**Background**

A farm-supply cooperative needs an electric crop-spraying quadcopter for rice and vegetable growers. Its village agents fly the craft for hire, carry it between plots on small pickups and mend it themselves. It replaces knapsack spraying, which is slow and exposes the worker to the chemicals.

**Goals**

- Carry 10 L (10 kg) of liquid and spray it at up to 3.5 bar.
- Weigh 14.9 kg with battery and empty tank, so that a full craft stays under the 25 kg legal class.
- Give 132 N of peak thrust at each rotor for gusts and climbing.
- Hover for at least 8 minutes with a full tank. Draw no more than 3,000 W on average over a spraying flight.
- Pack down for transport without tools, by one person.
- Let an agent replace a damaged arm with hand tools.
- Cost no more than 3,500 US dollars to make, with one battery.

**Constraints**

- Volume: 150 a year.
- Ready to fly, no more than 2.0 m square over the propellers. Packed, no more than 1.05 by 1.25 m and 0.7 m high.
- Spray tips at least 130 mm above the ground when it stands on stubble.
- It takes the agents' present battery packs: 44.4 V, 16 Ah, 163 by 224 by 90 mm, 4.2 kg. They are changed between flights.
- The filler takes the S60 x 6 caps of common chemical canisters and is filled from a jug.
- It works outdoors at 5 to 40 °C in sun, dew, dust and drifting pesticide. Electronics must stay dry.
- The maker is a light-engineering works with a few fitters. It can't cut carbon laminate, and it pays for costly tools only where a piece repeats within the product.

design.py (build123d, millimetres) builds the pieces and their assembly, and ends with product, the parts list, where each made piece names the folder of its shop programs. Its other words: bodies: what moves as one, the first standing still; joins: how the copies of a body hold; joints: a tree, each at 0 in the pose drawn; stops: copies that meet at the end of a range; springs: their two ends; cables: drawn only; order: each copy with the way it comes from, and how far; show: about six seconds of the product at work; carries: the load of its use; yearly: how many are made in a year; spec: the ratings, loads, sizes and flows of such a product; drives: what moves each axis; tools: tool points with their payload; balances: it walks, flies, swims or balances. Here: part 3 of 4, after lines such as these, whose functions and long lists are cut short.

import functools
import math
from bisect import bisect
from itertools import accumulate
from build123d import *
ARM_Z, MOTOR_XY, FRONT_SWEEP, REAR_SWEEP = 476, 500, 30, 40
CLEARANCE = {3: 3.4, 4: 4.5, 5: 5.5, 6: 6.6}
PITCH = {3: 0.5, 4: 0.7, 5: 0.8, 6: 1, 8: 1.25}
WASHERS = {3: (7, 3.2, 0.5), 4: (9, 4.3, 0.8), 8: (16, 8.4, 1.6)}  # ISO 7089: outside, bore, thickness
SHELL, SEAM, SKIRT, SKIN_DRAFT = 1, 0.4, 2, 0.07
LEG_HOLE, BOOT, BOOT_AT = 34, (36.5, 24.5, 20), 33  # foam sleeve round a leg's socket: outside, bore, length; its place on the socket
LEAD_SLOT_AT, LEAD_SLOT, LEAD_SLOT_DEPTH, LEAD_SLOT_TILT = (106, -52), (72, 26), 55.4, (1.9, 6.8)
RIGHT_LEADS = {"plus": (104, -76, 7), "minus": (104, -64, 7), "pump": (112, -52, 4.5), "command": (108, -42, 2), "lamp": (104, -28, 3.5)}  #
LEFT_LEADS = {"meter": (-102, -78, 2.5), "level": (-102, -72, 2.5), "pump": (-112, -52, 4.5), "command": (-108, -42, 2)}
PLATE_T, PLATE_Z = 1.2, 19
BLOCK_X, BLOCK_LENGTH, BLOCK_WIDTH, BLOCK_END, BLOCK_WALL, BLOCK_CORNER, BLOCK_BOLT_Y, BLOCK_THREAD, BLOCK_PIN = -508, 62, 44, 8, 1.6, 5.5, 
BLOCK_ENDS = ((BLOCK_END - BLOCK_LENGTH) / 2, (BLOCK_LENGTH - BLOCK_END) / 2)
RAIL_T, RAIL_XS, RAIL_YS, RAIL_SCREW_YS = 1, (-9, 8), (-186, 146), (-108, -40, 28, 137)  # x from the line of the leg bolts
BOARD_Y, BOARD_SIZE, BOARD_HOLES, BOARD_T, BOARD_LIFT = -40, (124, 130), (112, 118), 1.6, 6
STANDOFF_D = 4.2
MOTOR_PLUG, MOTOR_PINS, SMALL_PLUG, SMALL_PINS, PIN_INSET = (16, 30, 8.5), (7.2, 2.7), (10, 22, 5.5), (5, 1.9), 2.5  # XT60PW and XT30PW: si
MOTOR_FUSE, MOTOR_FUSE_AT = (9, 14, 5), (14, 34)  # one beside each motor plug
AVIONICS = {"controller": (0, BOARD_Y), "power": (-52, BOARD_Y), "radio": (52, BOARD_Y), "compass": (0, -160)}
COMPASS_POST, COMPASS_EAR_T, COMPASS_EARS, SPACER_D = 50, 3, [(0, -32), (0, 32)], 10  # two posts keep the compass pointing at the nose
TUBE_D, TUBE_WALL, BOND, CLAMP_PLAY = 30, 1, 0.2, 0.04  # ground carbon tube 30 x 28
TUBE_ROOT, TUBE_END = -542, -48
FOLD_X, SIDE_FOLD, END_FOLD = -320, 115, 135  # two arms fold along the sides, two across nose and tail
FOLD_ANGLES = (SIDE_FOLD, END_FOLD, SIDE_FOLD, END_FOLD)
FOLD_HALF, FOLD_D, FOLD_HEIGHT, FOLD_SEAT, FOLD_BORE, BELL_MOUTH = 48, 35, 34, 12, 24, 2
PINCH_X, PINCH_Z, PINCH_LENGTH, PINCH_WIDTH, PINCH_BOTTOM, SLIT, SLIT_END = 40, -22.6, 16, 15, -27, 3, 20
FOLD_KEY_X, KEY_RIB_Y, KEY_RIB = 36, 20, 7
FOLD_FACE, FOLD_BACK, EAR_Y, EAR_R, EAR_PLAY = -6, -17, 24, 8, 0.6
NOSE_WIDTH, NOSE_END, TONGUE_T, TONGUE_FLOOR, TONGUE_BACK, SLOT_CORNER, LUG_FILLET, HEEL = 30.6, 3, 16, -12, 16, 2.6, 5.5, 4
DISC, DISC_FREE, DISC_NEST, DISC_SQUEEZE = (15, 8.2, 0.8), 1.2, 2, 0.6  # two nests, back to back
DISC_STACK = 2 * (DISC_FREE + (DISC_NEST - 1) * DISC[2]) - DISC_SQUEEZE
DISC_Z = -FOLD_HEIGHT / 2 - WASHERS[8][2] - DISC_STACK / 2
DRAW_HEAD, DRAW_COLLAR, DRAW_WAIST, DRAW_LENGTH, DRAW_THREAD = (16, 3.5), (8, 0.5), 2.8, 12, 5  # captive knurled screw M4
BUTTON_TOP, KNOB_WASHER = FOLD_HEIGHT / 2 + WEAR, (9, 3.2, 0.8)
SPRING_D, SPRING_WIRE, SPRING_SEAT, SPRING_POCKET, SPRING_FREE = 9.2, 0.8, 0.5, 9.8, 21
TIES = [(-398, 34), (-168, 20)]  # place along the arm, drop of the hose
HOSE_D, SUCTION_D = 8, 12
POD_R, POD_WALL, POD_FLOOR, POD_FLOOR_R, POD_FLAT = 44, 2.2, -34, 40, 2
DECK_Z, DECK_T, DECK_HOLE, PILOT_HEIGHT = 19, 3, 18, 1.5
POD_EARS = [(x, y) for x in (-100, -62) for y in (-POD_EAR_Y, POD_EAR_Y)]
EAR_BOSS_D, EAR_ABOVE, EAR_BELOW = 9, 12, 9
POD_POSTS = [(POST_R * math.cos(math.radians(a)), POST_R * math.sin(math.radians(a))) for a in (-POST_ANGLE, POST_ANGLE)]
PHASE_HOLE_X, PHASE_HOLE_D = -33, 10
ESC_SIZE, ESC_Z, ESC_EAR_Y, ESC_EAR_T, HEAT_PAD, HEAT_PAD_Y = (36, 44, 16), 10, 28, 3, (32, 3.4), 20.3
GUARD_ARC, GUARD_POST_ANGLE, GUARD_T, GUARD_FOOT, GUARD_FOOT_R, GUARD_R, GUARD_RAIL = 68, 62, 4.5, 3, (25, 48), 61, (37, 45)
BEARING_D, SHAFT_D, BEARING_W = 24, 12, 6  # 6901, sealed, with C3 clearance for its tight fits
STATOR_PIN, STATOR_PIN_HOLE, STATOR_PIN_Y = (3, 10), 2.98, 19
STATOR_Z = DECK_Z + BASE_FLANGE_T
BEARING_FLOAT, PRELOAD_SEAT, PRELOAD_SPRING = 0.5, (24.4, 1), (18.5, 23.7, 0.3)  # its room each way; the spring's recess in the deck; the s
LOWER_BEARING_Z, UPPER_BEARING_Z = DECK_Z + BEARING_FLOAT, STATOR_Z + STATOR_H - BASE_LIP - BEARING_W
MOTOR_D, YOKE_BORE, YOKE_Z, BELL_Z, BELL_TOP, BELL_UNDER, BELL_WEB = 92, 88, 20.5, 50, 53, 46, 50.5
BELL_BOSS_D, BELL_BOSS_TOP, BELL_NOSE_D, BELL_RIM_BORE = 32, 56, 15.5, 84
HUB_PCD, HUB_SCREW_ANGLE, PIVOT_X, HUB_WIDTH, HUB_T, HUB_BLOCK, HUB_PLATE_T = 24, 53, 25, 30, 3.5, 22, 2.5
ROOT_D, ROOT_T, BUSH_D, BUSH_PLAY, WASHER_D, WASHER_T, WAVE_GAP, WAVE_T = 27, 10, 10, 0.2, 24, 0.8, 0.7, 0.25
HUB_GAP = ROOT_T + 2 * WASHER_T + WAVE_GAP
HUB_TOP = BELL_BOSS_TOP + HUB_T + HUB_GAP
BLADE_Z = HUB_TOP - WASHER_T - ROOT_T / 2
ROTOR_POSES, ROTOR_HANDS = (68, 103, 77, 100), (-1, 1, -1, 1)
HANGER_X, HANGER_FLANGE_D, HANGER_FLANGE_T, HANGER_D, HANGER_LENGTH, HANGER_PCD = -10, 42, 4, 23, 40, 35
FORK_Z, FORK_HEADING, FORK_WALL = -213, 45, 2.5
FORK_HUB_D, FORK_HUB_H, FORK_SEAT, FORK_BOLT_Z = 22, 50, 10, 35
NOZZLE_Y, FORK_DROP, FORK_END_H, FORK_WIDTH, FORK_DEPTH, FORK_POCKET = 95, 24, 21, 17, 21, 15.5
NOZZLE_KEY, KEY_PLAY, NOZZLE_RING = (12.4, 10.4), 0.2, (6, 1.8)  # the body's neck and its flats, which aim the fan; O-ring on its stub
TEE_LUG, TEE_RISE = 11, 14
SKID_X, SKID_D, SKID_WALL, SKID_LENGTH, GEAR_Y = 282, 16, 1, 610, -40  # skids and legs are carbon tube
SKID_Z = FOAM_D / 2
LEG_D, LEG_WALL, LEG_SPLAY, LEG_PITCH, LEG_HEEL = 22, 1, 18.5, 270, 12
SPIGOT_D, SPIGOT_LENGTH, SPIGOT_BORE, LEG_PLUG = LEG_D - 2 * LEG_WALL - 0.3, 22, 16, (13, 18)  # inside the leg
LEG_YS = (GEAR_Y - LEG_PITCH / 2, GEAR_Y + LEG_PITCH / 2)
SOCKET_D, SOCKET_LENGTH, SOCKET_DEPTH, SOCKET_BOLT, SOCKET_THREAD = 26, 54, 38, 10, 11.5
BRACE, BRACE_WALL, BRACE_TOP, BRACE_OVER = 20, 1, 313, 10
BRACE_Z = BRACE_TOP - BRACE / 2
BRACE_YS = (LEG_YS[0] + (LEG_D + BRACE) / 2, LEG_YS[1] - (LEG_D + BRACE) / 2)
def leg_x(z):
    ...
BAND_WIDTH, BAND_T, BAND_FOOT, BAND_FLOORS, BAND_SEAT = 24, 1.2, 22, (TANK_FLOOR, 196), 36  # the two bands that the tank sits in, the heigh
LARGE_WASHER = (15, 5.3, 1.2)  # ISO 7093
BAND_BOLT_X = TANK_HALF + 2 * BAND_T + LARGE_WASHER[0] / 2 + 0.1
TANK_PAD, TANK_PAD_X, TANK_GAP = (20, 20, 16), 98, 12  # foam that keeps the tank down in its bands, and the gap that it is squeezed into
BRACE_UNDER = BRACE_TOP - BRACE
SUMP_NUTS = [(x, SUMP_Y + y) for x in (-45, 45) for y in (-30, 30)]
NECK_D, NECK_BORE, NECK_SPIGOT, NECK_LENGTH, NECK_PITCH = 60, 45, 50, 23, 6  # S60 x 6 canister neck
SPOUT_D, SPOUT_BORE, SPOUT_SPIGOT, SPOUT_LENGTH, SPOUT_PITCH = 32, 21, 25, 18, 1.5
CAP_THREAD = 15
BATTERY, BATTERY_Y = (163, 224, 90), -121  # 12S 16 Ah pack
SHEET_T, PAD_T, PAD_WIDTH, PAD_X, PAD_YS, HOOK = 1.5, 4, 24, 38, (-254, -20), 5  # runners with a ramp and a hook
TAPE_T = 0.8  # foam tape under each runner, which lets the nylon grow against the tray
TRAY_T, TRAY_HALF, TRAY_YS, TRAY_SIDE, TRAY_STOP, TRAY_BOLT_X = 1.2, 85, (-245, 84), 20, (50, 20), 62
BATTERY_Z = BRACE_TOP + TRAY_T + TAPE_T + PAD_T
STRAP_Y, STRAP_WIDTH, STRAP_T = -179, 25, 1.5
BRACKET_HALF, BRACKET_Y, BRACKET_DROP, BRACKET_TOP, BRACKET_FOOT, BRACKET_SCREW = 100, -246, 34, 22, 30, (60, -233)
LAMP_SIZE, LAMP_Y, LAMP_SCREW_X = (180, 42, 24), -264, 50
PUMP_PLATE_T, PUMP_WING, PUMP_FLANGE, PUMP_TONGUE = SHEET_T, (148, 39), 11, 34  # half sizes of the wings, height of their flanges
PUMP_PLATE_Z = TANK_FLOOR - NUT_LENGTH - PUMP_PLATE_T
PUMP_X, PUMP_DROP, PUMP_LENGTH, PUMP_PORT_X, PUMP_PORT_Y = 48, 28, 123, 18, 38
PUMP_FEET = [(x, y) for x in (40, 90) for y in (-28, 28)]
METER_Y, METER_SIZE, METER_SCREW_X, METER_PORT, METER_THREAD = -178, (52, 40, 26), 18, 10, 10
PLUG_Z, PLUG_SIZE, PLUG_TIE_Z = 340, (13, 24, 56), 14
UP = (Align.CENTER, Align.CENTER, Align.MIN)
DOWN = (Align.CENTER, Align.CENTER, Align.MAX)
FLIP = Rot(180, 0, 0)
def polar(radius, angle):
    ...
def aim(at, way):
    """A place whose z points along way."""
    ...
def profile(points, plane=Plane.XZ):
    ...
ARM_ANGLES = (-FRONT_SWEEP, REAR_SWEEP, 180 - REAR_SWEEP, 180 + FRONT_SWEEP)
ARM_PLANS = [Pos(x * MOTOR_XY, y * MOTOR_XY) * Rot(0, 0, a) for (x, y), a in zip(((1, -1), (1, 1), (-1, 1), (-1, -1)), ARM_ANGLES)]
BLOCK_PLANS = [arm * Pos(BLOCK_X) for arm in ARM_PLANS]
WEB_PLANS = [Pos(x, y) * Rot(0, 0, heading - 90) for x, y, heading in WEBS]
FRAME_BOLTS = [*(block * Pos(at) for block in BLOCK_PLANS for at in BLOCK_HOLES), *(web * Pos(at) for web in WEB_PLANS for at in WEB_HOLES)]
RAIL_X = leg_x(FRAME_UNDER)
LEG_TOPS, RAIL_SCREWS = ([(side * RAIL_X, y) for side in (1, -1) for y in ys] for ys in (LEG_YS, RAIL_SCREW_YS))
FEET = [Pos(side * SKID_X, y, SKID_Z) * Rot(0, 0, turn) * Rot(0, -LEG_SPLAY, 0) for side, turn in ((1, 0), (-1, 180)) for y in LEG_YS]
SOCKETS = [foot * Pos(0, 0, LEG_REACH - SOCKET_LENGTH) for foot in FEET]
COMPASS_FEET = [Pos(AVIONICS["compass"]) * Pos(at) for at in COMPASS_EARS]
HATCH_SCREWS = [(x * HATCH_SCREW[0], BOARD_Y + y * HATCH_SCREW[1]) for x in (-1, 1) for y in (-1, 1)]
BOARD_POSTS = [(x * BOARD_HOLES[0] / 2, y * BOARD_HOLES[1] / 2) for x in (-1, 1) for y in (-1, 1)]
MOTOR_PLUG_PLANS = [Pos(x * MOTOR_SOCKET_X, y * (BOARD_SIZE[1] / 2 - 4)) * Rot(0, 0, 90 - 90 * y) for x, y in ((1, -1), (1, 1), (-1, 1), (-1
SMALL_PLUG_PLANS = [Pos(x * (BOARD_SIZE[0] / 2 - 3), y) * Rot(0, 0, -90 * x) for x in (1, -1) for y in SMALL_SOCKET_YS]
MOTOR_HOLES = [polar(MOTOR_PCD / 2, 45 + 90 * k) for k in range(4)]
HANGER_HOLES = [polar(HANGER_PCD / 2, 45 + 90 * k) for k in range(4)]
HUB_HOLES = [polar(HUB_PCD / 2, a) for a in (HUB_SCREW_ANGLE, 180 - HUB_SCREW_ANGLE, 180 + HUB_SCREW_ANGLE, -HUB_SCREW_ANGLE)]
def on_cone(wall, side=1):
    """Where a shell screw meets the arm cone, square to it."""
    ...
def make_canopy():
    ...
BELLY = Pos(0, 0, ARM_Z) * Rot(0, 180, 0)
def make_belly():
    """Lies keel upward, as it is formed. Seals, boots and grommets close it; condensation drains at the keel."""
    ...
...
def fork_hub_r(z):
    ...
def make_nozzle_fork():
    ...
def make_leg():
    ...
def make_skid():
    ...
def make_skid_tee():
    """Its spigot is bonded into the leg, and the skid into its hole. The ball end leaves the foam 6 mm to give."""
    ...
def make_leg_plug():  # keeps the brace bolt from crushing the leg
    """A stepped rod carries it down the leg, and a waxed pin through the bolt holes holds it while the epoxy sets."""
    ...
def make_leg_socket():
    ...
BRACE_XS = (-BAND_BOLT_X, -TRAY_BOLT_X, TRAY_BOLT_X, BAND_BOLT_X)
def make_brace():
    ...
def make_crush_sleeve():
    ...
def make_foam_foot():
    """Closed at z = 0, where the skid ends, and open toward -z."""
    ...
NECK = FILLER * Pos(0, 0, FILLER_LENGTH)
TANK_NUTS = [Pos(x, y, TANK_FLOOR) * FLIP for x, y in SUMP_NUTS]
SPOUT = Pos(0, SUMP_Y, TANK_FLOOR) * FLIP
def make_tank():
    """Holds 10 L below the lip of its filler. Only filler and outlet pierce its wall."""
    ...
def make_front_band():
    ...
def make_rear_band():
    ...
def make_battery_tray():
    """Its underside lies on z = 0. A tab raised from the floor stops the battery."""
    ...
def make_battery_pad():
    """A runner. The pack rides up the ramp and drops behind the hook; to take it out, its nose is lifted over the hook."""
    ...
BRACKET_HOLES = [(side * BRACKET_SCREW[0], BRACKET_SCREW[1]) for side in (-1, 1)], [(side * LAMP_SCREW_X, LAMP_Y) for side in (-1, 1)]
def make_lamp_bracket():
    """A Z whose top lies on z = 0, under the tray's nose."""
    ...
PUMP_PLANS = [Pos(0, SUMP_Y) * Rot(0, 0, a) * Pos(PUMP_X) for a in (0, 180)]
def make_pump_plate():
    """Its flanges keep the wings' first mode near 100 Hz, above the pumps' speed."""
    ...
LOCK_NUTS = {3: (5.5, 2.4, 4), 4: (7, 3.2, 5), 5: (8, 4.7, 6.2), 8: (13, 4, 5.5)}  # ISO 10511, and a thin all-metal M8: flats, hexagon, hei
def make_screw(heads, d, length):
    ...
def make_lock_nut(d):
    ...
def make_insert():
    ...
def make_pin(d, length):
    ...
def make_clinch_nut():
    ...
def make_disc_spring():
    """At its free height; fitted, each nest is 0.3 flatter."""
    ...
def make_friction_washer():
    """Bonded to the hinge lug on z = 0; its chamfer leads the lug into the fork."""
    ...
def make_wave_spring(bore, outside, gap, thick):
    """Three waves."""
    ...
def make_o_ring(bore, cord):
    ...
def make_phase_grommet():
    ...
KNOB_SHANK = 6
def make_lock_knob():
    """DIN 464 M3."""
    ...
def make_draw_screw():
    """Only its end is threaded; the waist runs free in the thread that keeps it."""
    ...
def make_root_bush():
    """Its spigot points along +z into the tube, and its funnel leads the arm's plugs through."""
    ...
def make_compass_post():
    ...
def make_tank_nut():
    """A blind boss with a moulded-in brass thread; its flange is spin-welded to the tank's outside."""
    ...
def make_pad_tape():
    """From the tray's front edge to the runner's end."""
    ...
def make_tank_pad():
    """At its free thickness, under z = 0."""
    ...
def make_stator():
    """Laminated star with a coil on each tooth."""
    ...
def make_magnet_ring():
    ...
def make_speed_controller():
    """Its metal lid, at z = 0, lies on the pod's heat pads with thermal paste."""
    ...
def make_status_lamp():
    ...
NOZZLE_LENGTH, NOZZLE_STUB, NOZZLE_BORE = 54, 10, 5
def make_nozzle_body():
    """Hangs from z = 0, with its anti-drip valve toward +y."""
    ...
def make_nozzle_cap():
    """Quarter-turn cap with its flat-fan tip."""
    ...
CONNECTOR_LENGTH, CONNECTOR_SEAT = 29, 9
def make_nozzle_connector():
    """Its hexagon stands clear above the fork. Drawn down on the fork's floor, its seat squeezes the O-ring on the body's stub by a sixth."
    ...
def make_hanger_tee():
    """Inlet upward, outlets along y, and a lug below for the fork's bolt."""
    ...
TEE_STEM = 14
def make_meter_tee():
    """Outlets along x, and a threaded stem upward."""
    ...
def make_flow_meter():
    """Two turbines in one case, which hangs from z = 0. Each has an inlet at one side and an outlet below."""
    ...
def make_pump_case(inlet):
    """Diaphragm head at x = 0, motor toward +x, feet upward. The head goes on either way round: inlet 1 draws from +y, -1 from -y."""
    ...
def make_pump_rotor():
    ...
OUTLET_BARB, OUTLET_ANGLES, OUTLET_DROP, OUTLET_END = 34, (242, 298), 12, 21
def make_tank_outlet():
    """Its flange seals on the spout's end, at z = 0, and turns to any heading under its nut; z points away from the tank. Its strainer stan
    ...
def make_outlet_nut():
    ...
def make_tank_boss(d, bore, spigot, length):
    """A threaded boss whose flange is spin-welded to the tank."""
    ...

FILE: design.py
def make_grommet(place, leads):
    """Closed by a membrane that grips each lead; it is slit to take them from the side."""
    length, width = LEAD_SLOT
    with BuildPart() as grommet:
        for grow, half, mode in ((8, 3.5, Mode.ADD), (10, SHELL, Mode.SUBTRACT), (0, 3.5, Mode.ADD), (-6, 3.5, Mode.SUBTRACT), (-6, 0.75, Mode.ADD)):
            with BuildSketch():
                SlotOverall(length + grow, width + grow, rotation=90)
            extrude(amount=half, both=True, mode=mode)
        for x, y, d in leads.values():
            with Locations(place.inverse() * Pos(x, y, place.position.Z)):
                Cylinder(d / 2, 10, mode=Mode.SUBTRACT)
    return grommet.part


def make_tank_cap():
    with BuildPart() as cap:
        r = NECK_D / 2
        revolve(profile([(r, -CAP_THREAD), (r + 3.5, -CAP_THREAD), (r + 3.5, 2), (r + 2, 3.5), (7, 3.5), (6, 8), (0.75, 8), (0.75, 0), (r, 0)]), Axis.Z)
        with Locations((0, 0, -CAP_THREAD)):
            with PolarLocations(r + 3.5, 12):
                Cylinder(2, CAP_THREAD + 1, align=UP)
    return cap.part


BATTERY_LEAD = (BATTERY[0] / 2, -88, 62)


def make_battery():
    width, length, height = BATTERY
    with BuildPart() as battery:
        Box(width - 4, length - 4, height, align=UP)
        fillet(battery.edges(), 10)
        with BuildSketch():  # bumper
            RectangleRounded(width, length, 14)
        extrude(amount=32)
        with Locations((0, 2 - length / 2, 58)):  # charge gauge
            Box(76, 4, 14)
        with Locations((0, -length / 2, 41)):  # grip
            Box(90, 28, 16, mode=Mode.SUBTRACT)
        with Locations(BATTERY_LEAD):
            Box(6, 26, 16, align=(Align.MAX, Align.CENTER, Align.CENTER))
    return battery.part


def make_battery_strap():
    """Runs round tray and battery; z = 0 is the tray's underside."""
    top, side = BATTERY_Z - BRACE_TOP + BATTERY[2], BATTERY[0] / 2 - 2
    half = [(TRAY_HALF, 0), (TRAY_HALF, TRAY_SIDE + 10), (side, top - 25), (side, top)]
    with BuildPart() as strap:
        with BuildSketch(Plane.XZ) as section:
            Polygon(*both_halves(half), align=None)
            fillet(section.vertices().group_by(Axis.Y)[-1], 10)
            inside = section.sketch
            offset(amount=STRAP_T)
            add(inside, mode=Mode.SUBTRACT)
        extrude(amount=STRAP_WIDTH / 2, both=True)
    return strap.part


def make_battery_plug():
    with BuildPart() as plug:
        Box(*PLUG_SIZE)
        chamfer(plug.edges().filter_by(Axis.Z).group_by(Axis.X)[-1], 2)
        with Locations(*((PLUG_SIZE[0] / 2, 0, z) for z in (0, -10, -16, -22))):
            Box(1, PLUG_SIZE[1], 2, mode=Mode.SUBTRACT)
    return plug.part


TIE_T, TIE_WIDTH = 1.2, 4.8


def make_tie(d, other, reach):
    """A cable tie round a tube on the z axis and round a hose or plug of width other, whose far side is at x = reach."""
    with BuildPart() as tie:
        for grow, mode in ((TIE_T, Mode.ADD), (0, Mode.SUBTRACT)):
            r, small, far = d / 2 + grow, other / 2 + grow, reach - other / 2
            angle = math.degrees(math.acos((r - small) / far))
            (a, b), (p, q) = polar(r, angle), polar(small, angle)
            with BuildSketch():
                Circle(r)
                with Locations((far, 0)):
                    Circle(small)
                Polygon((a, -b), (far + p, -q), (far + p, q), (a, b), align=None)
            extrude(amount=TIE_WIDTH / 2, both=True, mode=mode)
        with Locations((-d / 2 - TIE_T / 2, 0, 0)):
            Box(4, 5, TIE_WIDTH + 2, align=(Align.MAX, Align.CENTER, Align.CENTER))
    return tie.part


def make_plug_tie():
    """Straps the plug's upper half to the outside of a leg; the battery's half pulls off downward."""
    with BuildPart() as tie:
        for grow, mode in ((TIE_T, Mode.ADD), (0, Mode.SUBTRACT)):
            r, near, far, half = LEG_D / 2 + grow, LEG_D / 2 - grow, LEG_D / 2 + PLUG_SIZE[0] + grow, PLUG_SIZE[1] / 2 + grow
            with BuildSketch():
                Circle(r)
                a, b = polar(r, 95)
                Polygon((a, -b), (near, -half), (far, -half), (far, half), (near, half), (a, b), align=None)
            extrude(amount=TIE_WIDTH / 2, both=True, mode=mode)
    return tie.part


LAMP_LENS, LAMP_THREAD = 4, 11


def make_lamp_case():
    """Hangs from z = 0 and shines toward -y."""
    width, depth, height = LAMP_SIZE
    with BuildPart() as lamp:
        Box(*LAMP_SIZE, align=DOWN)
        chamfer(lamp.edges().filter_by(Axis.X).group_by(Axis.Y)[-1], 5)
        with Locations((0, -depth / 2, -height / 2)):
            Box(width - 8, LAMP_LENS, height - 6, align=(Align.CENTER, Align.MIN, Align.CENTER), mode=Mode.SUBTRACT)
        with Locations(*((28 * k - 56, -depth / 2, -height / 2) for k in range(5))):  # bars between the six lamps
            Box(3, LAMP_LENS / 2, height, align=(Align.CENTER, Align.MIN, Align.CENTER))
        add(make_lamp_lens(), mode=Mode.SUBTRACT)
        with Locations(*(aim((28 * k - 70, LAMP_LENS - depth / 2, -height / 2), (0, 1, 0)) for k in range(6))):  # reflectors
            Cone(8, 3, 8, align=UP, mode=Mode.SUBTRACT)
        with Locations(*((0, y, -height) for y in (-12, -5, 2, 9))):  # cooling grooves
            Box(width - 12, 3, 3, align=UP, mode=Mode.SUBTRACT)
        with Locations((-LAMP_SCREW_X, 0, 0), (LAMP_SCREW_X, 0, 0)):
            Cylinder(4 / 2, LAMP_THREAD, align=DOWN, mode=Mode.SUBTRACT)
    return lamp.part


def make_lamp_lens():
    width, depth, height = LAMP_SIZE
    with BuildPart() as lens:
        with Locations((0, LAMP_LENS - depth / 2, -height / 2)):
            Box(width - 5, LAMP_LENS / 2, height - 3, align=(Align.CENTER, Align.MAX, Align.CENTER))
    return lens.part


CONTROLLER, POWER_MODULE, RADIO, COMPASS = (46, 74, 18), (36, 52, 15), (36, 56, 15), (54, 14)


def make_module(size, sockets):
    """A cased module on z = 0, with rows of sockets in both ends."""
    with BuildPart() as module:
        Box(*size, align=UP)
        fillet(module.edges().filter_by(Axis.Z), 3)
        chamfer(module.faces().sort_by(Axis.Z)[-1].edges(), 1)
        with Locations((0, 0, size[2] / 2)):
            with GridLocations((size[0] - 8) / sockets, size[1], sockets, 2):
                Box((size[0] - 8) / sockets - 2, 4, 5, mode=Mode.SUBTRACT)
    return module.part


def make_compass():
    with BuildPart() as puck:
        Cylinder(COMPASS[0] / 2, COMPASS[1], align=UP)
        fillet(puck.edges().sort_by(Axis.Z)[-1], 6)
        with BuildSketch():
            SlotCenterToCenter(2 * COMPASS_EARS[1][1], 10, rotation=90)
            with Locations(*COMPASS_EARS):
                Circle(CLEARANCE[4] / 2, mode=Mode.SUBTRACT)
        extrude(amount=COMPASS_EAR_T)
    return puck.part


def make_motor_fuse():
    """Lies along y on z = 0, with a solder cap at each end."""
    width, length, height = MOTOR_FUSE
    with BuildPart() as fuse:
        Box(width - 1, length, height - 0.5, align=UP)
        with Locations((0, 1.5 - length / 2, 0), (0, length / 2 - 1.5, 0)):
            Box(width, 3, height, align=UP)
    return fuse.part


def make_plug(size):
    """A keyed plug in its right-angle board socket; the leads leave toward +y."""
    with BuildPart() as plug:
        Box(*size, align=UP)
        chamfer(plug.edges().filter_by(Axis.Y).group_by(Axis.X)[-1], size[2] / 4)
        with Locations((0, 0, size[2])):
            Box(size[0], 0.6, 1, mode=Mode.SUBTRACT)
    return plug.part


# ---------------------------------------------------------------- where things stand

FRAME = Pos(0, 0, ARM_Z)
ARMS = [FRAME * plan for plan in ARM_PLANS]
FOLDS = [arm * Pos(FOLD_X) for arm in ARMS]
CLAMPS = [(fold, way) for fold in FOLDS for way in (-1, 1)]
HINGES, LOCKS = ([fold * Pos(0, y) for fold in FOLDS] for y in (EAR_Y, -EAR_Y))
ROTORS = [arm * Rot(0, 0, angle) for arm, angle in zip(ARMS, ROTOR_POSES)]
PIVOTS = [rotor * Rot(0, 0, angle) * Pos(PIVOT_X, 0, BLADE_Z) for rotor in ROTORS for angle in (0, 180)]
HANGERS = [arm * Pos(HANGER_X, 0, POD_FLOOR) for arm in ARMS]
FORKS = [arm * Pos(HANGER_X, 0, FORK_Z) * Rot(0, 0, heading - angle) for arm, angle, heading in zip(ARMS, ARM_ANGLES, (-FORK_HEADING, FORK_HEADING, 180 - FORK_HEADING, 180 + FORK_HEADING))]
NOZZLES = [fork * Rot(0, 0, angle) * Pos(0, NOZZLE_Y, -FORK_DROP) for fork in FORKS for angle in (0, 180)]
FORK_SIDE = fork_hub_r(FORK_BOLT_Z - 3)
TEES = [fork * Pos(0.5 - FORK_SIDE - TEE_LUG, 0, FORK_BOLT_Z + TEE_RISE) for fork in FORKS]
SKID_ENDS = [aim((side * SKID_X, GEAR_Y + way * SKID_LENGTH / 2, SKID_Z), (0, way, 0)) for side in (1, -1) for way in (-1, 1)]
BRACE_BOLTS = [aim((side * leg_x(BRACE_Z), y + way * LEG_D / 2, BRACE_Z), (0, way, 0)) for side in (1, -1) for y, way in zip(LEG_YS, (-1, 1))]
TRAY = Pos(0, 0, BRACE_TOP)
TRAY_BOLTS, BAND_BOLTS, TANK_PADS = ([Pos(side * x, y, BRACE_UNDER) for y in BRACE_YS for side in (-1, 1)] for x in (TRAY_BOLT_X, BAND_BOLT_X, TANK_PAD_X))
LAMP = Pos(0, LAMP_Y, BRACE_TOP - BRACKET_DROP)
PUMPS = [Pos(0, 0, PUMP_PLATE_Z - PUMP_DROP) * plan for plan in PUMP_PLANS]
METER = Pos(0, METER_Y, PUMP_PLATE_Z)
METER_TEES = [METER * Pos(0, -side * METER_PORT, -METER_SIZE[2] - TEE_STEM) for side in (1, -1)]
SLEEVES = [*(Pos(x, y, BRACE_TOP) for y in BRACE_YS for x in BRACE_XS), *(at * Pos(0, 0, -LEG_D - BRACE) * FLIP for at in BRACE_BOLTS)]
GROMMETS = [FRAME * Pos(side * LEAD_SLOT_AT[0], LEAD_SLOT_AT[1], -LEAD_SLOT_DEPTH) * Rot(-LEAD_SLOT_TILT[0], -side * LEAD_SLOT_TILT[1], 0) for side in (1, -1)]
OUTLET = SPOUT * Pos(0, 0, SPOUT_LENGTH)
BARBS = [OUTLET * aim((0, 0, OUTLET_DROP), (*polar(1, angle), 0)) for angle in OUTLET_ANGLES]
CAP = NECK * Pos(0, 0, NECK_LENGTH)
PACK = Pos(0, BATTERY_Y, BATTERY_Z)
PLUG = FEET[0] * Pos((LEG_D + PLUG_SIZE[0]) / 2, 0, (PLUG_Z - SKID_Z) / math.cos(math.radians(LEG_SPLAY)))

PLUG_TIE = PLUG * Pos(-(LEG_D + PLUG_SIZE[0]) / 2, 0, PLUG_TIE_Z)
FACES = [FRAME * Pos(0, 0, PLATE_Z + PLATE_T), FRAME * Pos(0, 0, -PLATE_Z - PLATE_T)]  # the frame's top and underside
RAIL_HEADS = [face * Pos(at) * turn for at in RAIL_SCREWS for face, turn in zip(FACES, (Pos(), FLIP))]
BOARD = FRAME * Pos(0, BOARD_Y, -PLATE_Z - PLATE_T + BOARD_LIFT + 2)
MOTOR_PLUGS, SMALL_PLUGS = ([BOARD * Pos(0, 0, BOARD_T) * plan for plan in plans] for plans in (MOTOR_PLUG_PLANS, SMALL_PLUG_PLANS))
MOTOR_FUSES = [BOARD * Pos(x * MOTOR_FUSE_AT[0], y * MOTOR_FUSE_AT[1], BOARD_T) for x, y in ((1, -1), (1, 1), (-1, 1), (-1, -1))]
DECK = {name: FACES[0] * Pos(x, y, 0 if name == "compass" else PLATE_T) for name, (x, y) in AVIONICS.items()}

if __name__ == "__main__":
    cap_screw, button_screw, nut = functools.partial(make_screw, "cap"), functools.partial(make_screw, "button"), make_lock_nut
    collar, block, spacer, inner_tube, outer_tube = make_root_collar(), make_arm_block(), make_frame_spacer(), make_inner_tube(), make_outer_tube()
    fold_fork, side_tongue, end_tongue, fold_pin, root_bush = make_fold_fork(), make_fold_tongue(), make_end_tongue(), make_fold_pin(), make_root_bush()
    button, spring, knob, knob_washer, draw_screw, friction_washer = make_lock_button(), make_lock_spring(), make_lock_knob(), ring(*KNOB_WASHER), make_draw_screw(), make_friction_washer()
    pod_top, pod_bottom, guard, esc, status_lamp = make_pod_top(), make_pod_bottom(), make_guard(), make_speed_controller(), make_status_lamp()
    base, bearing_spacer, stator, magnets, bell, shaft = make_motor_base(), make_bearing_spacer(), make_stator(), make_magnet_ring(), make_bell(), make_motor_shaft()
    outer_ring, inner_ring, large_washer = ring(BEARING_D, 16.4, BEARING_W), ring(15.8, SHAFT_D, BEARING_W), ring(*LARGE_WASHER)
    hub, hub_plate, bush, blade_washer, blade_cw, blade_ccw = make_propeller_hub(), make_hub_plate(), make_blade_bush(), ring(WASHER_D, BUSH_D + 0.3, WASHER_T), make_blade(-1), make_blade(1)
    hanger_socket, stem, nozzle_fork, hanger_tee = make_hanger_socket(), make_hanger_stem(), make_nozzle_fork(), make_hanger_tee()
    nozzle_body, nozzle_cap, connector, o_ring, stem_collar = make_nozzle_body(), make_nozzle_cap(), make_nozzle_connector(), make_o_ring(*NOZZLE_RING), make_stem_collar()
    root_tie, arm_tie = (make_tie(TUBE_D, HOSE_D + 1, drop + HOSE_D / 2 + 0.5) for _, drop in TIES)
    leg, skid, leg_socket, brace, foot = make_leg(), make_skid(), make_leg_socket(), make_brace(), make_foam_foot()
    tank_nut, tank_pad, pad, tape, pump_rotor, meter_tee = make_tank_nut(), make_tank_pad(), make_battery_pad(), make_pad_tape(), make_pump_rotor(), make_meter_tee()
    standoff, motor_plug, small_plug, motor_fuse = ring(STANDOFF_D, 3, BOARD_LIFT + 2), make_plug(MOTOR_PLUG), make_plug(SMALL_PLUG), make_motor_fuse()
    web, sleeve, boot, compass_post, insert = make_frame_web(), make_crush_sleeve(), ring(*BOOT), make_compass_post(), make_insert()
    nose_seal, right_seal, left_seal, tail_seal = make_seals()
    rail, clinch_nut, skid_tee, leg_plug, shaft_spacer = make_side_rail(), make_clinch_nut(), make_skid_tee(), make_leg_plug(), make_shaft_spacer()
    block_pin, stator_pin, disc, phase_grommet = make_pin(*BLOCK_PIN), make_pin(*STATOR_PIN), make_disc_spring(), make_phase_grommet()
    wave_spring, preload_spring = make_wave_spring(BUSH_D + 1, WASHER_D, WAVE_GAP, WAVE_T), make_wave_spring(*PRELOAD_SPRING[:2], BEARING_FLOAT + PRELOAD_SEAT[1], PRELOAD_SPRING[2])
    washer, washer_t = {d: ring(*size) for d, size in WASHERS.items()}, {d: size[2] for d, size in WASHERS.items()}
    bearing_zs, along_z = (LOWER_BEARING_Z, UPPER_BEARING_Z), Rot(0, -90, 0)

    assembly = Compound(children=[
        FRAME * make_canopy(),  # Canopy-1
        BELLY * make_belly(),  # Belly-1
        BELLY * nose_seal,  # Nose seal-1
        BELLY * right_seal,  # Right seal-1
        BELLY * left_seal,  # Left seal-1
        BELLY * tail_seal,  # Tail seal-1
        GROMMETS[0] * make_grommet(GROMMETS[0], RIGHT_LEADS),  # Grommet-1
        GROMMETS[1] * make_grommet(GROMMETS[1], LEFT_LEADS),  # Sensor grommet-1
        *[arm * on_cone(SHELL, side) * washer[3] for side in (1, -1) for arm in ARMS],  # Shell washer
        *[arm * on_cone(SHELL + washer_t[3]) * button_screw(3, 8) for arm in ARMS],  # Canopy screw
        *[arm * on_cone(SHELL + washer_t[3], -1) * button_screw(3, 8) for arm in ARMS],  # Belly screw
        *[arm * COLLAR_PLACE * collar for arm in ARMS],  # Root collar
        *[arm * on_cone(0, side) * insert for arm in ARMS for side in (1, -1)],  # Collar insert
        FRAME * Pos(0, 0, -PLATE_Z - PLATE_T) * make_lower_plate(),  # Lower plate-1
        FRAME * Pos(0, 0, PLATE_Z) * make_upper_plate(),  # Upper plate-1
        *[FRAME * plan * block for plan in BLOCK_PLANS],  # Arm block
        *[FRAME * plan * Pos(BLOCK_ENDS[0], 0, PLATE_Z - BLOCK_PIN[1]) * block_pin for plan in BLOCK_PLANS],  # Block pin
        *[FRAME * plan * web for plan in WEB_PLANS],  # Frame web
        *[face * at * turn * button_screw(4, 8) for face, turn in zip(FACES, (Pos(), FLIP)) for at in FRAME_BOLTS],  # Frame screw
        *[FRAME * Rot(0, turn, 0) * Pos(RAIL_X) * rail for turn in (0, 180)],  # Side rail
        *[at * button_screw(4, 6) for at in RAIL_HEADS],  # Rail screw
        *[at * Pos(0, 0, -PLATE_T - RAIL_T) * FLIP * clinch_nut for at in RAIL_HEADS],  # Rail nut
        *[FRAME * Pos(x, y, RAIL_T - PLATE_Z) * spacer for x, y in LEG_TOPS],  # Frame spacer
        *[FACES[0] * Pos(at) * button_screw(6, 50) for at in LEG_TOPS],  # Leg bolt
        FACES[0] * make_avionics_plate(),  # Avionics plate-1
        *[FACES[0] * Pos(x, y, PLATE_T) * button_screw(4, 6) for x, y in HATCH_SCREWS],  # Avionics screw
        *[FACES[0] * Pos(x, y, -PLATE_T) * FLIP * clinch_nut for x, y in HATCH_SCREWS],  # Avionics nut

        BOARD * make_distribution_board(),  # Distribution board-1
        *[BOARD * Pos(x, y, -BOARD_LIFT - 2) * standoff for x, y in BOARD_POSTS],  # Board standoff
        *[BOARD * Pos(x, y, BOARD_T) * button_screw(3, 6) for x, y in BOARD_POSTS],  # Board screw
        *[at * motor_plug for at in MOTOR_PLUGS],  # Motor plug
        *[at * small_plug for at in SMALL_PLUGS],  # Outlet plug
        *[at * motor_fuse for at in MOTOR_FUSES],  # Motor fuse
        DECK["controller"] * make_module(CONTROLLER, 4),  # Flight controller-1
        DECK["power"] * make_module(POWER_MODULE, 2),  # Power module-1
        DECK["radio"] * make_module(RADIO, 3),  # Radio receiver-1
        *[FACES[0] * at * compass_post for at in COMPASS_FEET],  # Compass post
        *[FACES[0] * at * Pos(0, 0, -PLATE_T) * FLIP * button_screw(4, 8) for at in COMPASS_FEET],  # Post screw
        *[FACES[0] * at * Pos(0, 0, COMPASS_POST + COMPASS_EAR_T) * button_screw(4, 10) for at in COMPASS_FEET],  # Compass screw
        DECK["compass"] * Pos(0, 0, COMPASS_POST) * make_compass(),  # Satellite receiver-1

        *[arm * inner_tube for arm in ARMS],  # Inner tube
        *[arm * outer_tube for arm in ARMS],  # Outer tube
        *[fold * fold_fork for fold in FOLDS],  # Fold fork
        *[fold * side_tongue for fold in FOLDS[::2]],  # Fold tongue
        *[fold * end_tongue for fold in FOLDS[1::2]],  # End tongue
        *[hinge * fold_pin for hinge in HINGES],  # Fold pin
        *[hinge * turn * Pos(0, 0, TONGUE_T / 2) * friction_washer for hinge in HINGES for turn in (Pos(), FLIP)],  # Friction washer
        *[hinge * Pos(0, 0, DISC_Z) * turn * Pos(0, 0, DISC_STACK / 2) * washer[8] for hinge in HINGES for turn in (Pos(), FLIP)],  # Hinge washer
        *[hinge * Pos(0, 0, DISC_Z) * turn * Pos(0, 0, -DISC_FREE - i * DISC[2]) * disc for hinge in HINGES for turn in (FLIP, Pos()) for i in range(DISC_NEST)],  # Disc spring
        *[hinge * Pos(0, 0, DISC_Z - DISC_STACK / 2 - washer_t[8]) * FLIP * nut(8) for hinge in HINGES],  # Hinge nut
        *[fold * aim((way * PINCH_X, -PINCH_WIDTH / 2, PINCH_Z), (0, -1, 0)) * cap_screw(4, 16) for fold, way in CLAMPS],  # Tube bolt
        *[fold * aim((way * FOLD_KEY_X, -KEY_RIB_Y, 0), (0, -1, 0)) * button_screw(3, 6) for fold, way in CLAMPS],  # Key screw
        *[lock * button for lock in LOCKS],  # Lock button
        *[lock * Pos(0, 0, SPRING_SEAT) * spring for lock in LOCKS],  # Lock spring
        *[lock * Pos(0, 0, BUTTON_TOP) * knob_washer for lock in LOCKS],  # Lock washer
        *[lock * Pos(0, 0, BUTTON_TOP + KNOB_WASHER[2]) * knob for lock in LOCKS],  # Lock knob
        *[lock * Pos(0, 0, -FOLD_HEIGHT / 2) * FLIP * draw_screw for lock in LOCKS],  # Draw screw
        *[arm * Pos(TUBE_ROOT) * Rot(0, 90, 0) * root_bush for arm in ARMS],  # Root bush
        *[arm * Pos(TIES[0][0]) * Rot(0, 90, 0) * root_tie for arm in ARMS],  # Root tie
        *[arm * Pos(TIES[1][0]) * Rot(0, 90, 0) * arm_tie for arm in ARMS],  # Arm tie

        *[arm * pod_top for arm in ARMS],  # Pod top
        *[arm * pod_bottom for arm in ARMS],  # Pod bottom
        *[arm * guard for arm in ARMS],  # Guard
        *[arm * Pos(x, y, -EAR_BELOW) * FLIP * washer[4] for arm in ARMS for x, y in POD_EARS],  # Pod washer
        *[arm * Pos(x, y, -EAR_BELOW - washer_t[4]) * FLIP * cap_screw(4, 16) for arm in ARMS for x, y in POD_EARS],  # Pod screw
        *[arm * Pos(x, y, POD_FLOOR - GUARD_FOOT) * FLIP * washer[4] for arm in ARMS for x, y in POD_POSTS],  # Guard washer
        *[arm * Pos(x, y, POD_FLOOR - GUARD_FOOT - washer_t[4]) * FLIP * cap_screw(4, 45) for arm in ARMS for x, y in POD_POSTS],  # Guard screw
        *[arm * Pos(PHASE_HOLE_X, 0, DECK_Z) * phase_grommet for arm in ARMS],  # Phase grommet
        *[arm * Pos(0, 0, ESC_Z) * esc for arm in ARMS],  # Speed controller
        *[arm * Pos(0, y, ESC_Z - ESC_EAR_T) * FLIP * cap_screw(3, 8) for arm in ARMS for y in (-ESC_EAR_Y, ESC_EAR_Y)],  # Controller screw
        *[arm * LAMP_PLACE * status_lamp for arm in ARMS],  # Status lamp

        *[arm * base for arm in ARMS],  # Motor base
        *[arm * Pos(x, y, DECK_Z - DECK_T) * FLIP * button_screw(4, 8) for arm in ARMS for x, y in MOTOR_HOLES],  # Motor screw
        *[arm * Pos(0, 0, STATOR_Z) * stator for arm in ARMS],  # Stator
        *[arm * Pos(0, STATOR_PIN_Y, STATOR_Z - STATOR_PIN[1] / 2) * stator_pin for arm in ARMS],  # Stator pin
        *[arm * Pos(0, 0, z) * outer_ring for arm in ARMS for z in bearing_zs],  # Bearing outer ring
        *[arm * Pos(0, 0, z) * inner_ring for arm in ARMS for z in bearing_zs],  # Bearing inner ring
        *[arm * Pos(0, 0, UPPER_BEARING_Z - SPACER[2]) * bearing_spacer for arm in ARMS],  # Bearing spacer
        *[arm * Pos(0, 0, DECK_Z - PRELOAD_SEAT[1]) * preload_spring for arm in ARMS],  # Preload spring
        *[arm * Pos(0, 0, LOWER_BEARING_Z + BEARING_W) * shaft_spacer for arm in ARMS],  # Shaft spacer
        *[rotor * bell for rotor in ROTORS],  # Bell
        *[rotor * Pos(0, 0, YOKE_Z) * magnets for rotor in ROTORS],  # Magnet ring
        *[rotor * shaft for rotor in ROTORS],  # Motor shaft
        *[rotor * Pos(0, 0, LOWER_BEARING_Z - LARGE_WASHER[2]) * large_washer for rotor in ROTORS],  # Thrust washer
        *[rotor * Pos(0, 0, LOWER_BEARING_Z - LARGE_WASHER[2]) * FLIP * button_screw(5, 10) for rotor in ROTORS],  # Shaft screw

        *[rotor * Pos(0, 0, BELL_BOSS_TOP) * hub for rotor in ROTORS],  # Propeller hub
        *[rotor * Pos(0, 0, HUB_TOP) * hub_plate for rotor in ROTORS],  # Hub plate
        *[rotor * Pos(x, y, HUB_TOP + HUB_PLATE_T) * button_screw(4, 25) for rotor in ROTORS for x, y in HUB_HOLES],  # Hub screw
        *[pivot * blade_cw for k, pivot in enumerate(PIVOTS) if ROTOR_HANDS[k // 2] < 0],  # Blade CW
        *[pivot * blade_ccw for k, pivot in enumerate(PIVOTS) if ROTOR_HANDS[k // 2] > 0],  # Blade CCW
        *[pivot * Pos(0, 0, HUB_TOP - HUB_GAP - BLADE_Z) * bush for pivot in PIVOTS],  # Blade bush
        *[pivot * Pos(0, 0, HUB_TOP - HUB_GAP - BLADE_Z) * wave_spring for pivot in PIVOTS],  # Wave spring
        *[pivot * Pos(0, 0, z) * blade_washer for z in (-ROOT_T / 2 - WASHER_T, ROOT_T / 2) for pivot in PIVOTS],  # Blade washer
        *[pivot * Pos(0, 0, BELL_BOSS_TOP - BLADE_Z) * FLIP * button_screw(5, 30) for pivot in PIVOTS],  # Blade bolt
        *[pivot * Pos(0, 0, HUB_TOP + HUB_PLATE_T - BLADE_Z) * nut(5) for pivot in PIVOTS],  # Blade nut

        *[hanger * hanger_socket for hanger in HANGERS],  # Hanger socket
        *[hanger * Pos(x, y, POD_WALL) * washer[3] for hanger in HANGERS for x, y in HANGER_HOLES],  # Hanger washer
        *[hanger * Pos(x, y, POD_WALL + washer_t[3]) * button_screw(3, 8) for hanger in HANGERS for x, y in HANGER_HOLES],  # Hanger screw
        *[fork * Pos(0, 0, FORK_SEAT) * along_z * stem for fork in FORKS],  # Hanger stem
        *[fork * Pos(0, 0, FORK_HUB_H) * stem_collar for fork in FORKS],  # Stem collar
        *[fork * nozzle_fork for fork in FORKS],  # Nozzle fork
        *[at * hanger_tee for at in TEES],  # Hanger tee
        *[fork * aim((-FORK_SIDE - TEE_LUG, 0, FORK_BOLT_Z), (-1, 0, 0)) * cap_screw(3, 40) for fork in FORKS],  # Fork bolt
        *[fork * aim((FORK_SIDE, 0, FORK_BOLT_Z), (1, 0, 0)) * washer[3] for fork in FORKS],  # Fork washer
        *[fork * aim((FORK_SIDE + washer_t[3], 0, FORK_BOLT_Z), (1, 0, 0)) * nut(3) for fork in FORKS],  # Fork nut
        *[nozzle * nozzle_body for nozzle in NOZZLES],  # Nozzle body
        *[nozzle * Pos(0, 0, -NOZZLE_LENGTH) * nozzle_cap for nozzle in NOZZLES],  # Nozzle cap
        *[nozzle * Pos(0, 0, (NOZZLE_STUB + FORK_WALL + CONNECTOR_SEAT) / 2) * o_ring for nozzle in NOZZLES],  # Nozzle seal
        *[nozzle * Pos(0, 0, FORK_WALL) * connector for nozzle in NOZZLES],  # Nozzle connector

        *[Pos(side * SKID_X, GEAR_Y, SKID_Z) * Rot(0, 0, 90) * skid for side in (1, -1)],  # Skid
        *[at * along_z * leg for at in FEET],  # Leg
        *[at * skid_tee for at in FEET],  # Skid tee
        *[at * Pos(0, 0, LEG_KNEE - LEG_PLUG[1] / 2) * leg_plug for at in FEET],  # Leg plug
        *[end * foot for end in SKID_ENDS],  # Foam foot
        *[at * leg_socket for at in SOCKETS],  # Leg socket
        *[at * Pos(0, 0, BOOT_AT - BOOT[2] / 2) * boot for at in SOCKETS],  # Leg boot
        *[at * aim((0, -SOCKET_D / 2, SOCKET_BOLT), (0, -1, 0)) * button_screw(4, 35) for at in SOCKETS],  # Socket bolt
        *[at * aim((0, SOCKET_D / 2, SOCKET_BOLT), (0, 1, 0)) * nut(4) for at in SOCKETS],  # Socket nut
        *[Pos(0, y, BRACE_Z) * Rot(0, 0, turn) * brace for y, turn in zip(BRACE_YS, (0, 180))],  # Brace
        *[at * FLIP * sleeve for at in SLEEVES],  # Crush sleeve
        *[at * button_screw(5, 50) for at in BRACE_BOLTS],  # Brace bolt
        *[at * Pos(0, 0, -LEG_D - BRACE) * FLIP * nut(5) for at in BRACE_BOLTS],  # Brace nut

        TRAY * make_battery_tray(),  # Battery tray-1
        *[at * Pos(0, 0, BRACE + TRAY_T) * button_screw(5, 30) for at in TRAY_BOLTS],  # Tray bolt
        *[at * FLIP * nut(5) for at in TRAY_BOLTS],  # Tray nut
        *[TRAY * Pos(x, 0, TRAY_T) * tape for x in (-PAD_X, PAD_X)],  # Pad tape
        *[TRAY * Pos(x, 0, TRAY_T + TAPE_T) * pad for x in (-PAD_X, PAD_X)],  # Battery pad
        PACK * make_battery(),  # Battery-1
        TRAY * Pos(0, STRAP_Y) * make_battery_strap(),  # Battery strap-1
        PLUG * make_battery_plug(),  # Battery plug-1
        PLUG_TIE * make_plug_tie(),  # Plug tie-1
        TRAY * make_lamp_bracket(),  # Lamp bracket-1
        *[TRAY * Pos(x, y, TRAY_T) * button_screw(4, 10) for x, y in BRACKET_HOLES[0]],  # Bracket screw
        *[TRAY * Pos(x, y, -SHEET_T) * FLIP * nut(4) for x, y in BRACKET_HOLES[0]],  # Bracket nut
        LAMP * make_lamp_case(),  # Lamp case-1
        LAMP * make_lamp_lens(),  # Lamp lens-1
        *[LAMP * Pos(x, 0, SHEET_T) * button_screw(4, 10) for x in (-LAMP_SCREW_X, LAMP_SCREW_X)],  # Lamp screw

        make_tank(),  # Tank-1
        NECK * make_tank_boss(NECK_D, NECK_BORE, NECK_SPIGOT, NECK_LENGTH),  # Filler neck-1
        SPOUT * make_tank_boss(SPOUT_D, SPOUT_BORE, SPOUT_SPIGOT, SPOUT_LENGTH),  # Outlet boss-1
        CAP * make_tank_cap(),  # Tank cap-1
        OUTLET * make_tank_outlet(),  # Tank outlet-1
        OUTLET * make_outlet_nut(),  # Outlet nut-1
        *[at * tank_nut for at in TANK_NUTS],  # Tank nut
        Pos(0, BRACE_YS[0], BAND_FLOORS[0]) * make_front_band(),  # Front band-1
        Pos(0, BRACE_YS[1], BAND_FLOORS[1]) * make_rear_band(),  # Rear band-1
        *[at * Pos(0, 0, BRACE) * button_screw(5, 30) for at in BAND_BOLTS],  # Band bolt
        *[at * FLIP * Pos(0, 0, BAND_T) * large_washer for at in BAND_BOLTS],  # Band washer
        *[at * FLIP * Pos(0, 0, BAND_T + LARGE_WASHER[2]) * nut(5) for at in BAND_BOLTS],  # Band nut
        *[at * tank_pad for at in TANK_PADS],  # Tank pad
        Pos(0, 0, PUMP_PLATE_Z) * make_pump_plate(),  # Pump plate-1
        *[Pos(x, y, PUMP_PLATE_Z) * FLIP * button_screw(5, 10) for x, y in SUMP_NUTS],  # Sump screw
        PUMPS[0] * make_pump_case(1),  # Front pump case-1
        PUMPS[1] * make_pump_case(-1),  # Rear pump case-1
        *[pump * pump_rotor for pump in PUMPS],  # Pump rotor
        *[pump * Pos(x, y, PUMP_DROP + PUMP_PLATE_T) * button_screw(4, 8) for pump in PUMPS for x, y in PUMP_FEET],  # Pump screw
        METER * make_flow_meter(),  # Flow meter-1
        *[METER * Pos(x, 0, PUMP_PLATE_T) * button_screw(4, 10) for x in (-METER_SCREW_X, METER_SCREW_X)],  # Meter screw
        *[at * meter_tee for at in METER_TEES],  # Meter tee
    ])


# ---------------------------------------------------------------- the product

SIDES = ("right front", "right rear", "left rear", "left front")
ABOVE, BELOW = [0, 0, 1], [0, 0, -1]


def copies(name, count, first=0):
    return [f"{name}-{first + i + 1}" for i in range(count)]


def of(name, k, count=1):
    """The copies of a piece that belong to arm k."""
    return copies(name, count, k * count)


def blades(k):
    return of("Blade CW" if ROTOR_HANDS[k] < 0 else "Blade CCW", k // 2, 2)


def tongue(k):
    return f"{'End' if FOLD_ANGLES[k] == END_FOLD else 'Fold'} tongue-{k // 2 + 1}"


def point(place, *at):
    return [round(v, 3) for v in (place * Pos(*at)).position] if at else [round(v, 3) for v in place.position]


def way(place, *along):
    return [round(v, 5) for v in ((place * Pos(*along)).position - place.position).normalized()]


def made(name, material, finish, **more):
    return {name: {"folder": name.lower().replace(" ", "_"), "material": material, "finish": finish, **more}}


def bought(name, sold_as, finish, material, grams, **more):
    return {name: {"bought": sold_as, "finish": finish, "material": material, "grams": grams, **more}}


def standard(finish, sizes):
    return {name: {"bought": size, "finish": finish} for name, size in sizes.items()}


def thread(male, d, pitch, start, end):
    return {"male": male, "d": d, "pitch": pitch, "from": list(start), "to": list(end)}


def taps(d, places, top, depth):
    return [thread(False, d, PITCH[d], (x, y, top), (x, y, top - depth)) for x, y in places]


ALUMINIUM, STRONG, SHEET, NYLON = "aluminium 6061-T6", "aluminium 7075-T6", "aluminium 5052-H32", "PA6-GF30"
BLACK_METAL, BLACK_PLASTIC, ORANGE = "#1b1b1e anodised aluminium", "#1c1c1f plastic", "#ff4612 plastic"
MOTOR = "frameless outrunner motor 8120, 110 rpm/V, 12S, 2400 W, with thermistor"
BALL_BEARING = "sealed deep-groove ball bearing 6901-2RS C3, 12 x 24 x 6"
PUMP = "diaphragm pump with brushless motor and controller, 44 V 60 W, 5 L/min, 3.5 bar, IP67, with union nuts and brass inserts"
NOZZLE = "flat-fan nozzle 110-02 with anti-drip valve and quarter-turn cap"
LAMP_BAR = "LED lamp bar 12-90 V 18 W, IP67"
CARBON_TUBE = "roll-wrapped carbon tube 30 x 28, ground to 30 h9, cut to length and drilled"
PROPELLER_BLADE = "folding propeller blade 30 x 11 of carbon-filled nylon, in pairs matched to 0.05 g and proof-spun"
TANK_OUTLET = "twin swivel tank outlet with FKM seal, union nuts, strainer and level switch"
SEAL_STRIP = "self-adhesive EPDM lip strip 12 x 1.6"
LARGE_M5 = "large washer ISO 7093, 5.3 x 15 x 1.2"
CARBON = "carbon fibre"

PIECES = {
    **made("Canopy", "ASA", ORANGE), **made("Belly", "ASA", ORANGE), **made("Root collar", "PA12", BLACK_PLASTIC),
    **made("Lower plate", STRONG, BLACK_METAL), **made("Upper plate", STRONG, BLACK_METAL), **made("Arm block", ALUMINIUM, BLACK_METAL),
    **made("Side rail", SHEET, BLACK_METAL), **made("Avionics plate", SHEET, BLACK_METAL),
    **made("Frame web", ALUMINIUM, BLACK_METAL), **made("Frame spacer", ALUMINIUM, "aluminium"), **made("Distribution board", "FR4", "green plastic"),
    **made("Fold fork", STRONG, BLACK_METAL), **made("Fold tongue", STRONG, BLACK_METAL), **made("End tongue", STRONG, BLACK_METAL),
    **made("Lock button", "stainless steel 303", "stainless steel"), **made("Lock spring", "stainless steel 304", "stainless steel"), **made("Fold pin", "stainless steel 303", "stainless steel"),
    **made("Pod top", "aluminium A380", "#1b1b1e paint"), **made("Pod bottom", NYLON, BLACK_PLASTIC), **made("Guard", NYLON, BLACK_PLASTIC),
    **made("Motor base", ALUMINIUM, BLACK_METAL), **made("Bearing spacer", ALUMINIUM, "aluminium"), **made("Shaft spacer", STRONG, "aluminium"), **made("Bell", ALUMINIUM, BLACK_METAL),
    **made("Motor shaft", "stainless steel 420", "stainless steel"), **made("Propeller hub", ALUMINIUM, "aluminium"), **made("Hub plate", ALUMINIUM, "aluminium"),
    **made("Blade bush", ALUMINIUM, "aluminium"), **made("Stem collar", ALUMINIUM, BLACK_METAL),
    **made("Hanger socket", ALUMINIUM, BLACK_METAL), **made("Nozzle fork", NYLON, "#2a2a30 plastic"),
    **made("Skid tee", ALUMINIUM, BLACK_METAL), **made("Leg plug", ALUMINIUM, "aluminium"), **made("Foam foot", "foam", "black rubber"),
    **made("Leg socket", ALUMINIUM, BLACK_METAL), **made("Brace", ALUMINIUM, "aluminium"), **made("Crush sleeve", ALUMINIUM, "aluminium"),
    **made("Tank", "HDPE", "white plastic"), **made("Front band", SHEET, "aluminium"), **made("Rear band", SHEET, "aluminium"),
    **made("Pump plate", SHEET, "aluminium"), **made("Battery tray", SHEET, BLACK_METAL), **made("Battery pad", "PA12", BLACK_PLASTIC), **made("Lamp bracket", SHEET, "#55585d anodised aluminium"),

    # Screws without a lock nut have a locking patch; those that bear on plastic are tightened to 0.5 N m, the tube bolts to 1.5 N m.
    # Clinch nuts and standoffs are the hardened kind, for hard sheet.
    **standard("stainless steel", {
        "Canopy screw": "ISO7380 M3x8", "Belly screw": "ISO7380 M3x8", "Hanger screw": "ISO7380 M3x8", "Board screw": "ISO7380 M3x6", "Board standoff": "STANDOFF M3x8",
        "Frame screw": "ISO7380 M4x8", "Tube bolt": "ISO4762 M4x16", "Key screw": "ISO7380 M3x6", "Socket bolt": "ISO7380 M4x35", "Hub screw": "ISO7380 M4x25", "Bracket screw": "ISO7380 M4x10", "Meter screw": "ISO7380 M4x10",
        "Motor screw": "ISO7380 M4x8", "Post screw": "ISO7380 M4x8", "Compass screw": "ISO7380 M4x10", "Pump screw": "ISO7380 M4x8", "Lamp screw": "ISO7380 M4x10", "Rail screw": "ISO7380 M4x6", "Avionics screw": "ISO7380 M4x6",
        "Shaft screw": "ISO7380 M5x10", "Sump screw": "ISO7380 M5x10", "Tray bolt": "ISO7380 M5x30", "Band bolt": "ISO7380 M5x30", "Blade bolt": "ISO7380 M5x30", "Brace bolt": "ISO7380 M5x50", "Leg bolt": "ISO7380 M6x50",
        "Controller screw": "ISO4762 M3x8", "Fork bolt": "ISO4762 M3x40", "Pod screw": "ISO4762 M4x16", "Guard screw": "ISO4762 M4x45",
        "Fork nut": "ISO10511 M3", "Socket nut": "ISO10511 M4", "Bracket nut": "ISO10511 M4", "Blade nut": "ISO7040 M5", "Brace nut": "ISO7040 M5", "Tray nut": "ISO7040 M5", "Band nut": "ISO7040 M5",
        "Rail nut": "CLINCH M4", "Avionics nut": "CLINCH M4",
        "Hanger washer": "ISO7089 M3", "Fork washer": "ISO7089 M3", "Pod washer": "ISO7089 M4", "Guard washer": "ISO7089 M4",
        "Block pin": "ISO2338 4x6", "Stator pin": "ISO2338 3x10"}),
    **bought("Bearing outer ring", BALL_BEARING, "stainless steel", "stainless steel 420", 11.2), **bought("Bearing inner ring", BALL_BEARING, "stainless steel", "stainless steel 420", 3.9),
    **standard(BLACK_PLASTIC, {"Shell washer": "NYLON M3"}), **standard("brass", {"Collar insert": "INSERT M3x5"}),
    "Nozzle seal": {"bought": "ORING 6x1.8", "finish": "black rubber", "material": "rubber FKM"},
    **bought("Inner tube", CARBON_TUBE, "#1b1b1e plastic", CARBON, 29), **bought("Outer tube", CARBON_TUBE, "#1b1b1e plastic", CARBON, 37),
    **bought("Leg", "roll-wrapped carbon tube 22 x 20, cut to length and drilled", "#1b1b1e plastic", CARBON, 45),
    **bought("Skid", "roll-wrapped carbon tube 16 x 14, cut to length", "#1b1b1e plastic", CARBON, 45),
    **bought("Hanger stem", "roll-wrapped carbon tube 16 x 14, cut to length and drilled", "#1b1b1e plastic", CARBON, 12),
    **bought("Blade CW", PROPELLER_BLADE, "#242427 plastic", CARBON, 74), **bought("Blade CCW", PROPELLER_BLADE, "#242427 plastic", CARBON, 74),
    **bought("Root bush", "nylon end bush for 30 x 28 tube, with a rounded 22 hole", BLACK_PLASTIC, "PA6", 1.7),
    **bought("Lock knob", "knurled thumb screw DIN 464 M3 x 6", "blackened steel", "stainless steel 303", 3.6, threads=[thread(True, 3, PITCH[3], (0, 0, 0), (0, 0, -KNOB_SHANK))]),
    **bought("Lock washer", "large washer ISO 7093, 3.2 x 9 x 0.8", "stainless steel", "stainless steel 304", 0.35),
    **bought("Preload spring", "bearing preload wave spring 18.5 x 23.7 x 0.3, free height 3.5, 67 N at 1.5", "stainless steel", "stainless spring steel 301", 0.4, flexible=True),
    **bought("Draw screw", "captive knurled thumb screw M4 x 12, with a waisted shank", "blackened steel", "stainless steel 303", 6.5,
             threads=[thread(True, 4, PITCH[4], (0, 0, DRAW_THREAD - DRAW_LENGTH), (0, 0, -DRAW_LENGTH))]),
    **bought("Friction washer", "sintered bronze friction washer 8.2 x 15 x 1, dry", "brass", "sintered bronze", 0.8),
    **bought("Hinge washer", "hardened washer ISO 7089 M8, 300 HV", "stainless steel", "stainless steel 420", 1.8),
    **bought("Hinge nut", "thin all-metal lock nut M8", "stainless steel", "stainless steel 304", 3.6, threads=taps(8, [(0, 0)], LOCK_NUTS[8][2], LOCK_NUTS[8][2])),
    **bought("Disc spring", "disc spring 15 x 8.2 x 0.8 to DIN 2093, free height 1.2, 910 N at 0.9", "stainless steel", "stainless spring steel 301", 0.8, flexible=True),
    **bought("Wave spring", "wave spring 11 x 24 x 0.25, free height 1.2, 80 N at 0.7", "stainless steel", "stainless spring steel 301", 0.8, flexible=True),
    **bought("Blade washer", "nylon thrust washer 10.3 x 24 x 0.8", "white plastic", "PA6", 0.3),
    **bought("Thrust washer", LARGE_M5, "stainless steel", "stainless steel 304", 1.5), **bought("Band washer", LARGE_M5, "stainless steel", "stainless steel 304", 1.5),
    **bought("Pad tape", "double-sided acrylic foam tape 24 x 0.8, 225 long", "dark grey rubber", "foam", 3),
    **bought("Tank pad", "self-adhesive closed-cell EPDM foam strip 20 x 16, 20 long", "white rubber", "foam", 0.7),
    **bought("Stator", MOTOR, "copper", "electrical steel M270-35A", 320), **bought("Magnet ring", MOTOR, "blackened steel", "steel C45", 185),
    **bought("Speed controller", "potted field-oriented speed controller 12S 80 A, 120 A peak", "dark grey paint", ALUMINIUM, 70),
    **bought("Status lamp", "LED navigation lamp 5 V 1 W", "#d8d8dc plastic", "PC", 5),
    **bought("Flight controller", "spraying flight controller with inertial sensors and barometer, 5 V 2 W", "dark grey paint", ALUMINIUM, 87),
    **bought("Power module", "power module 12-100 V to 5 V 3 A, with voltage sensing", BLACK_PLASTIC, "ABS", 41),
    **bought("Radio receiver", "2.4 GHz control and telemetry receiver 5 V 1 W", BLACK_PLASTIC, "ABS", 25),
    **bought("Satellite receiver", "satellite receiver with compass 5 V 0.5 W", BLACK_PLASTIC, "ABS", 40),
    **bought("Compass post", "hexagon spacer M4 x 50, aluminium", "aluminium", ALUMINIUM, 5, threads=taps(4, [(0, 0)], COMPASS_POST, 12) + taps(4, [(0, 0)], 0, -12)),
    **bought("Motor plug", "XT60 plug in right-angle board socket, 60 A", "yellow plastic", "PA6", 8),
    **bought("Outlet plug", "XT30 plug in right-angle board socket, 15 A", "yellow plastic", "PA6", 3),
    **bought("Motor fuse", "surface-mount fuse 80 A, 75 V DC", "white plastic", "FR4", 1.5),
    **bought("Battery plug", "anti-spark connector pair, 150 A, 300 A peak", "#f2c21a plastic", "PA6", 35),
    **bought("Battery", "hard-cased lithium smart battery 12S 44.4 V 16 Ah 15C, with 250 A fuse, protection board and thermistor", "#202226 plastic", "PC", 4200),
    **bought("Battery strap", "hook-and-loop strap 25 x 600", "black rubber", "fabric", 12, flexible=True),
    **bought("Root tie", "cable tie 4.8 x 200", "#b8b8b8 plastic", "PA6", 1, flexible=True), **bought("Arm tie", "cable tie 4.8 x 160", BLACK_PLASTIC, "PA6", 1, flexible=True),
    **bought("Plug tie", "cable tie 4.8 x 200", BLACK_PLASTIC, "PA6", 1, flexible=True),
    **bought("Lamp case", LAMP_BAR, "#303034 paint", ALUMINIUM, 160, threads=taps(4, [(-LAMP_SCREW_X, 0), (LAMP_SCREW_X, 0)], 0, LAMP_THREAD)), **bought("Lamp lens", LAMP_BAR, "clear", "PC", 14),
    **bought("Front pump case", PUMP, BLACK_PLASTIC, NYLON, 300, threads=taps(4, PUMP_FEET, PUMP_DROP, 8)),
    **bought("Rear pump case", PUMP, BLACK_PLASTIC, NYLON, 300, threads=taps(4, PUMP_FEET, PUMP_DROP, 8)), **bought("Pump rotor", PUMP, "stainless steel", "stainless steel 304", 88),
    **bought("Flow meter", "twin turbine flow meter 5 V, 0.3-6 L/min", "#22262a plastic", "acetal (POM)", 55,
             threads=taps(4, [(-METER_SCREW_X, 0), (METER_SCREW_X, 0)], 0, METER_THREAD) + [thread(False, 10, 1, (0, y, -METER_SIZE[2]), (0, y, 8 - METER_SIZE[2])) for y in (-METER_PORT, METER_PORT)]),
    **bought("Meter tee", "push-in swivel branch tee 8 mm, M10 x 1", "#2b2f9a plastic", "acetal (POM)", 9, threads=[thread(True, 10, 1, (0, 0, TEE_STEM), (0, 0, TEE_STEM + 6))]),
    **bought("Hanger tee", "push-in union tee 8 mm with fixing lug", "#1f2a70 plastic", "acetal (POM)", 8),
    **bought("Nozzle connector", "push-in connector 8 mm, M10 x 1 female", "#243a86 plastic", "acetal (POM)", 4, threads=[thread(False, 10, 1, (0, 0, 0), (0, 0, 9))]),
    **bought("Nozzle body", NOZZLE, BLACK_PLASTIC, "acetal (POM)", 24, threads=[thread(True, 10, 1, (0, 0, NOZZLE_STUB), (0, 0, 0))]), **bought("Nozzle cap", NOZZLE, "#089868 plastic", "acetal (POM)", 7),
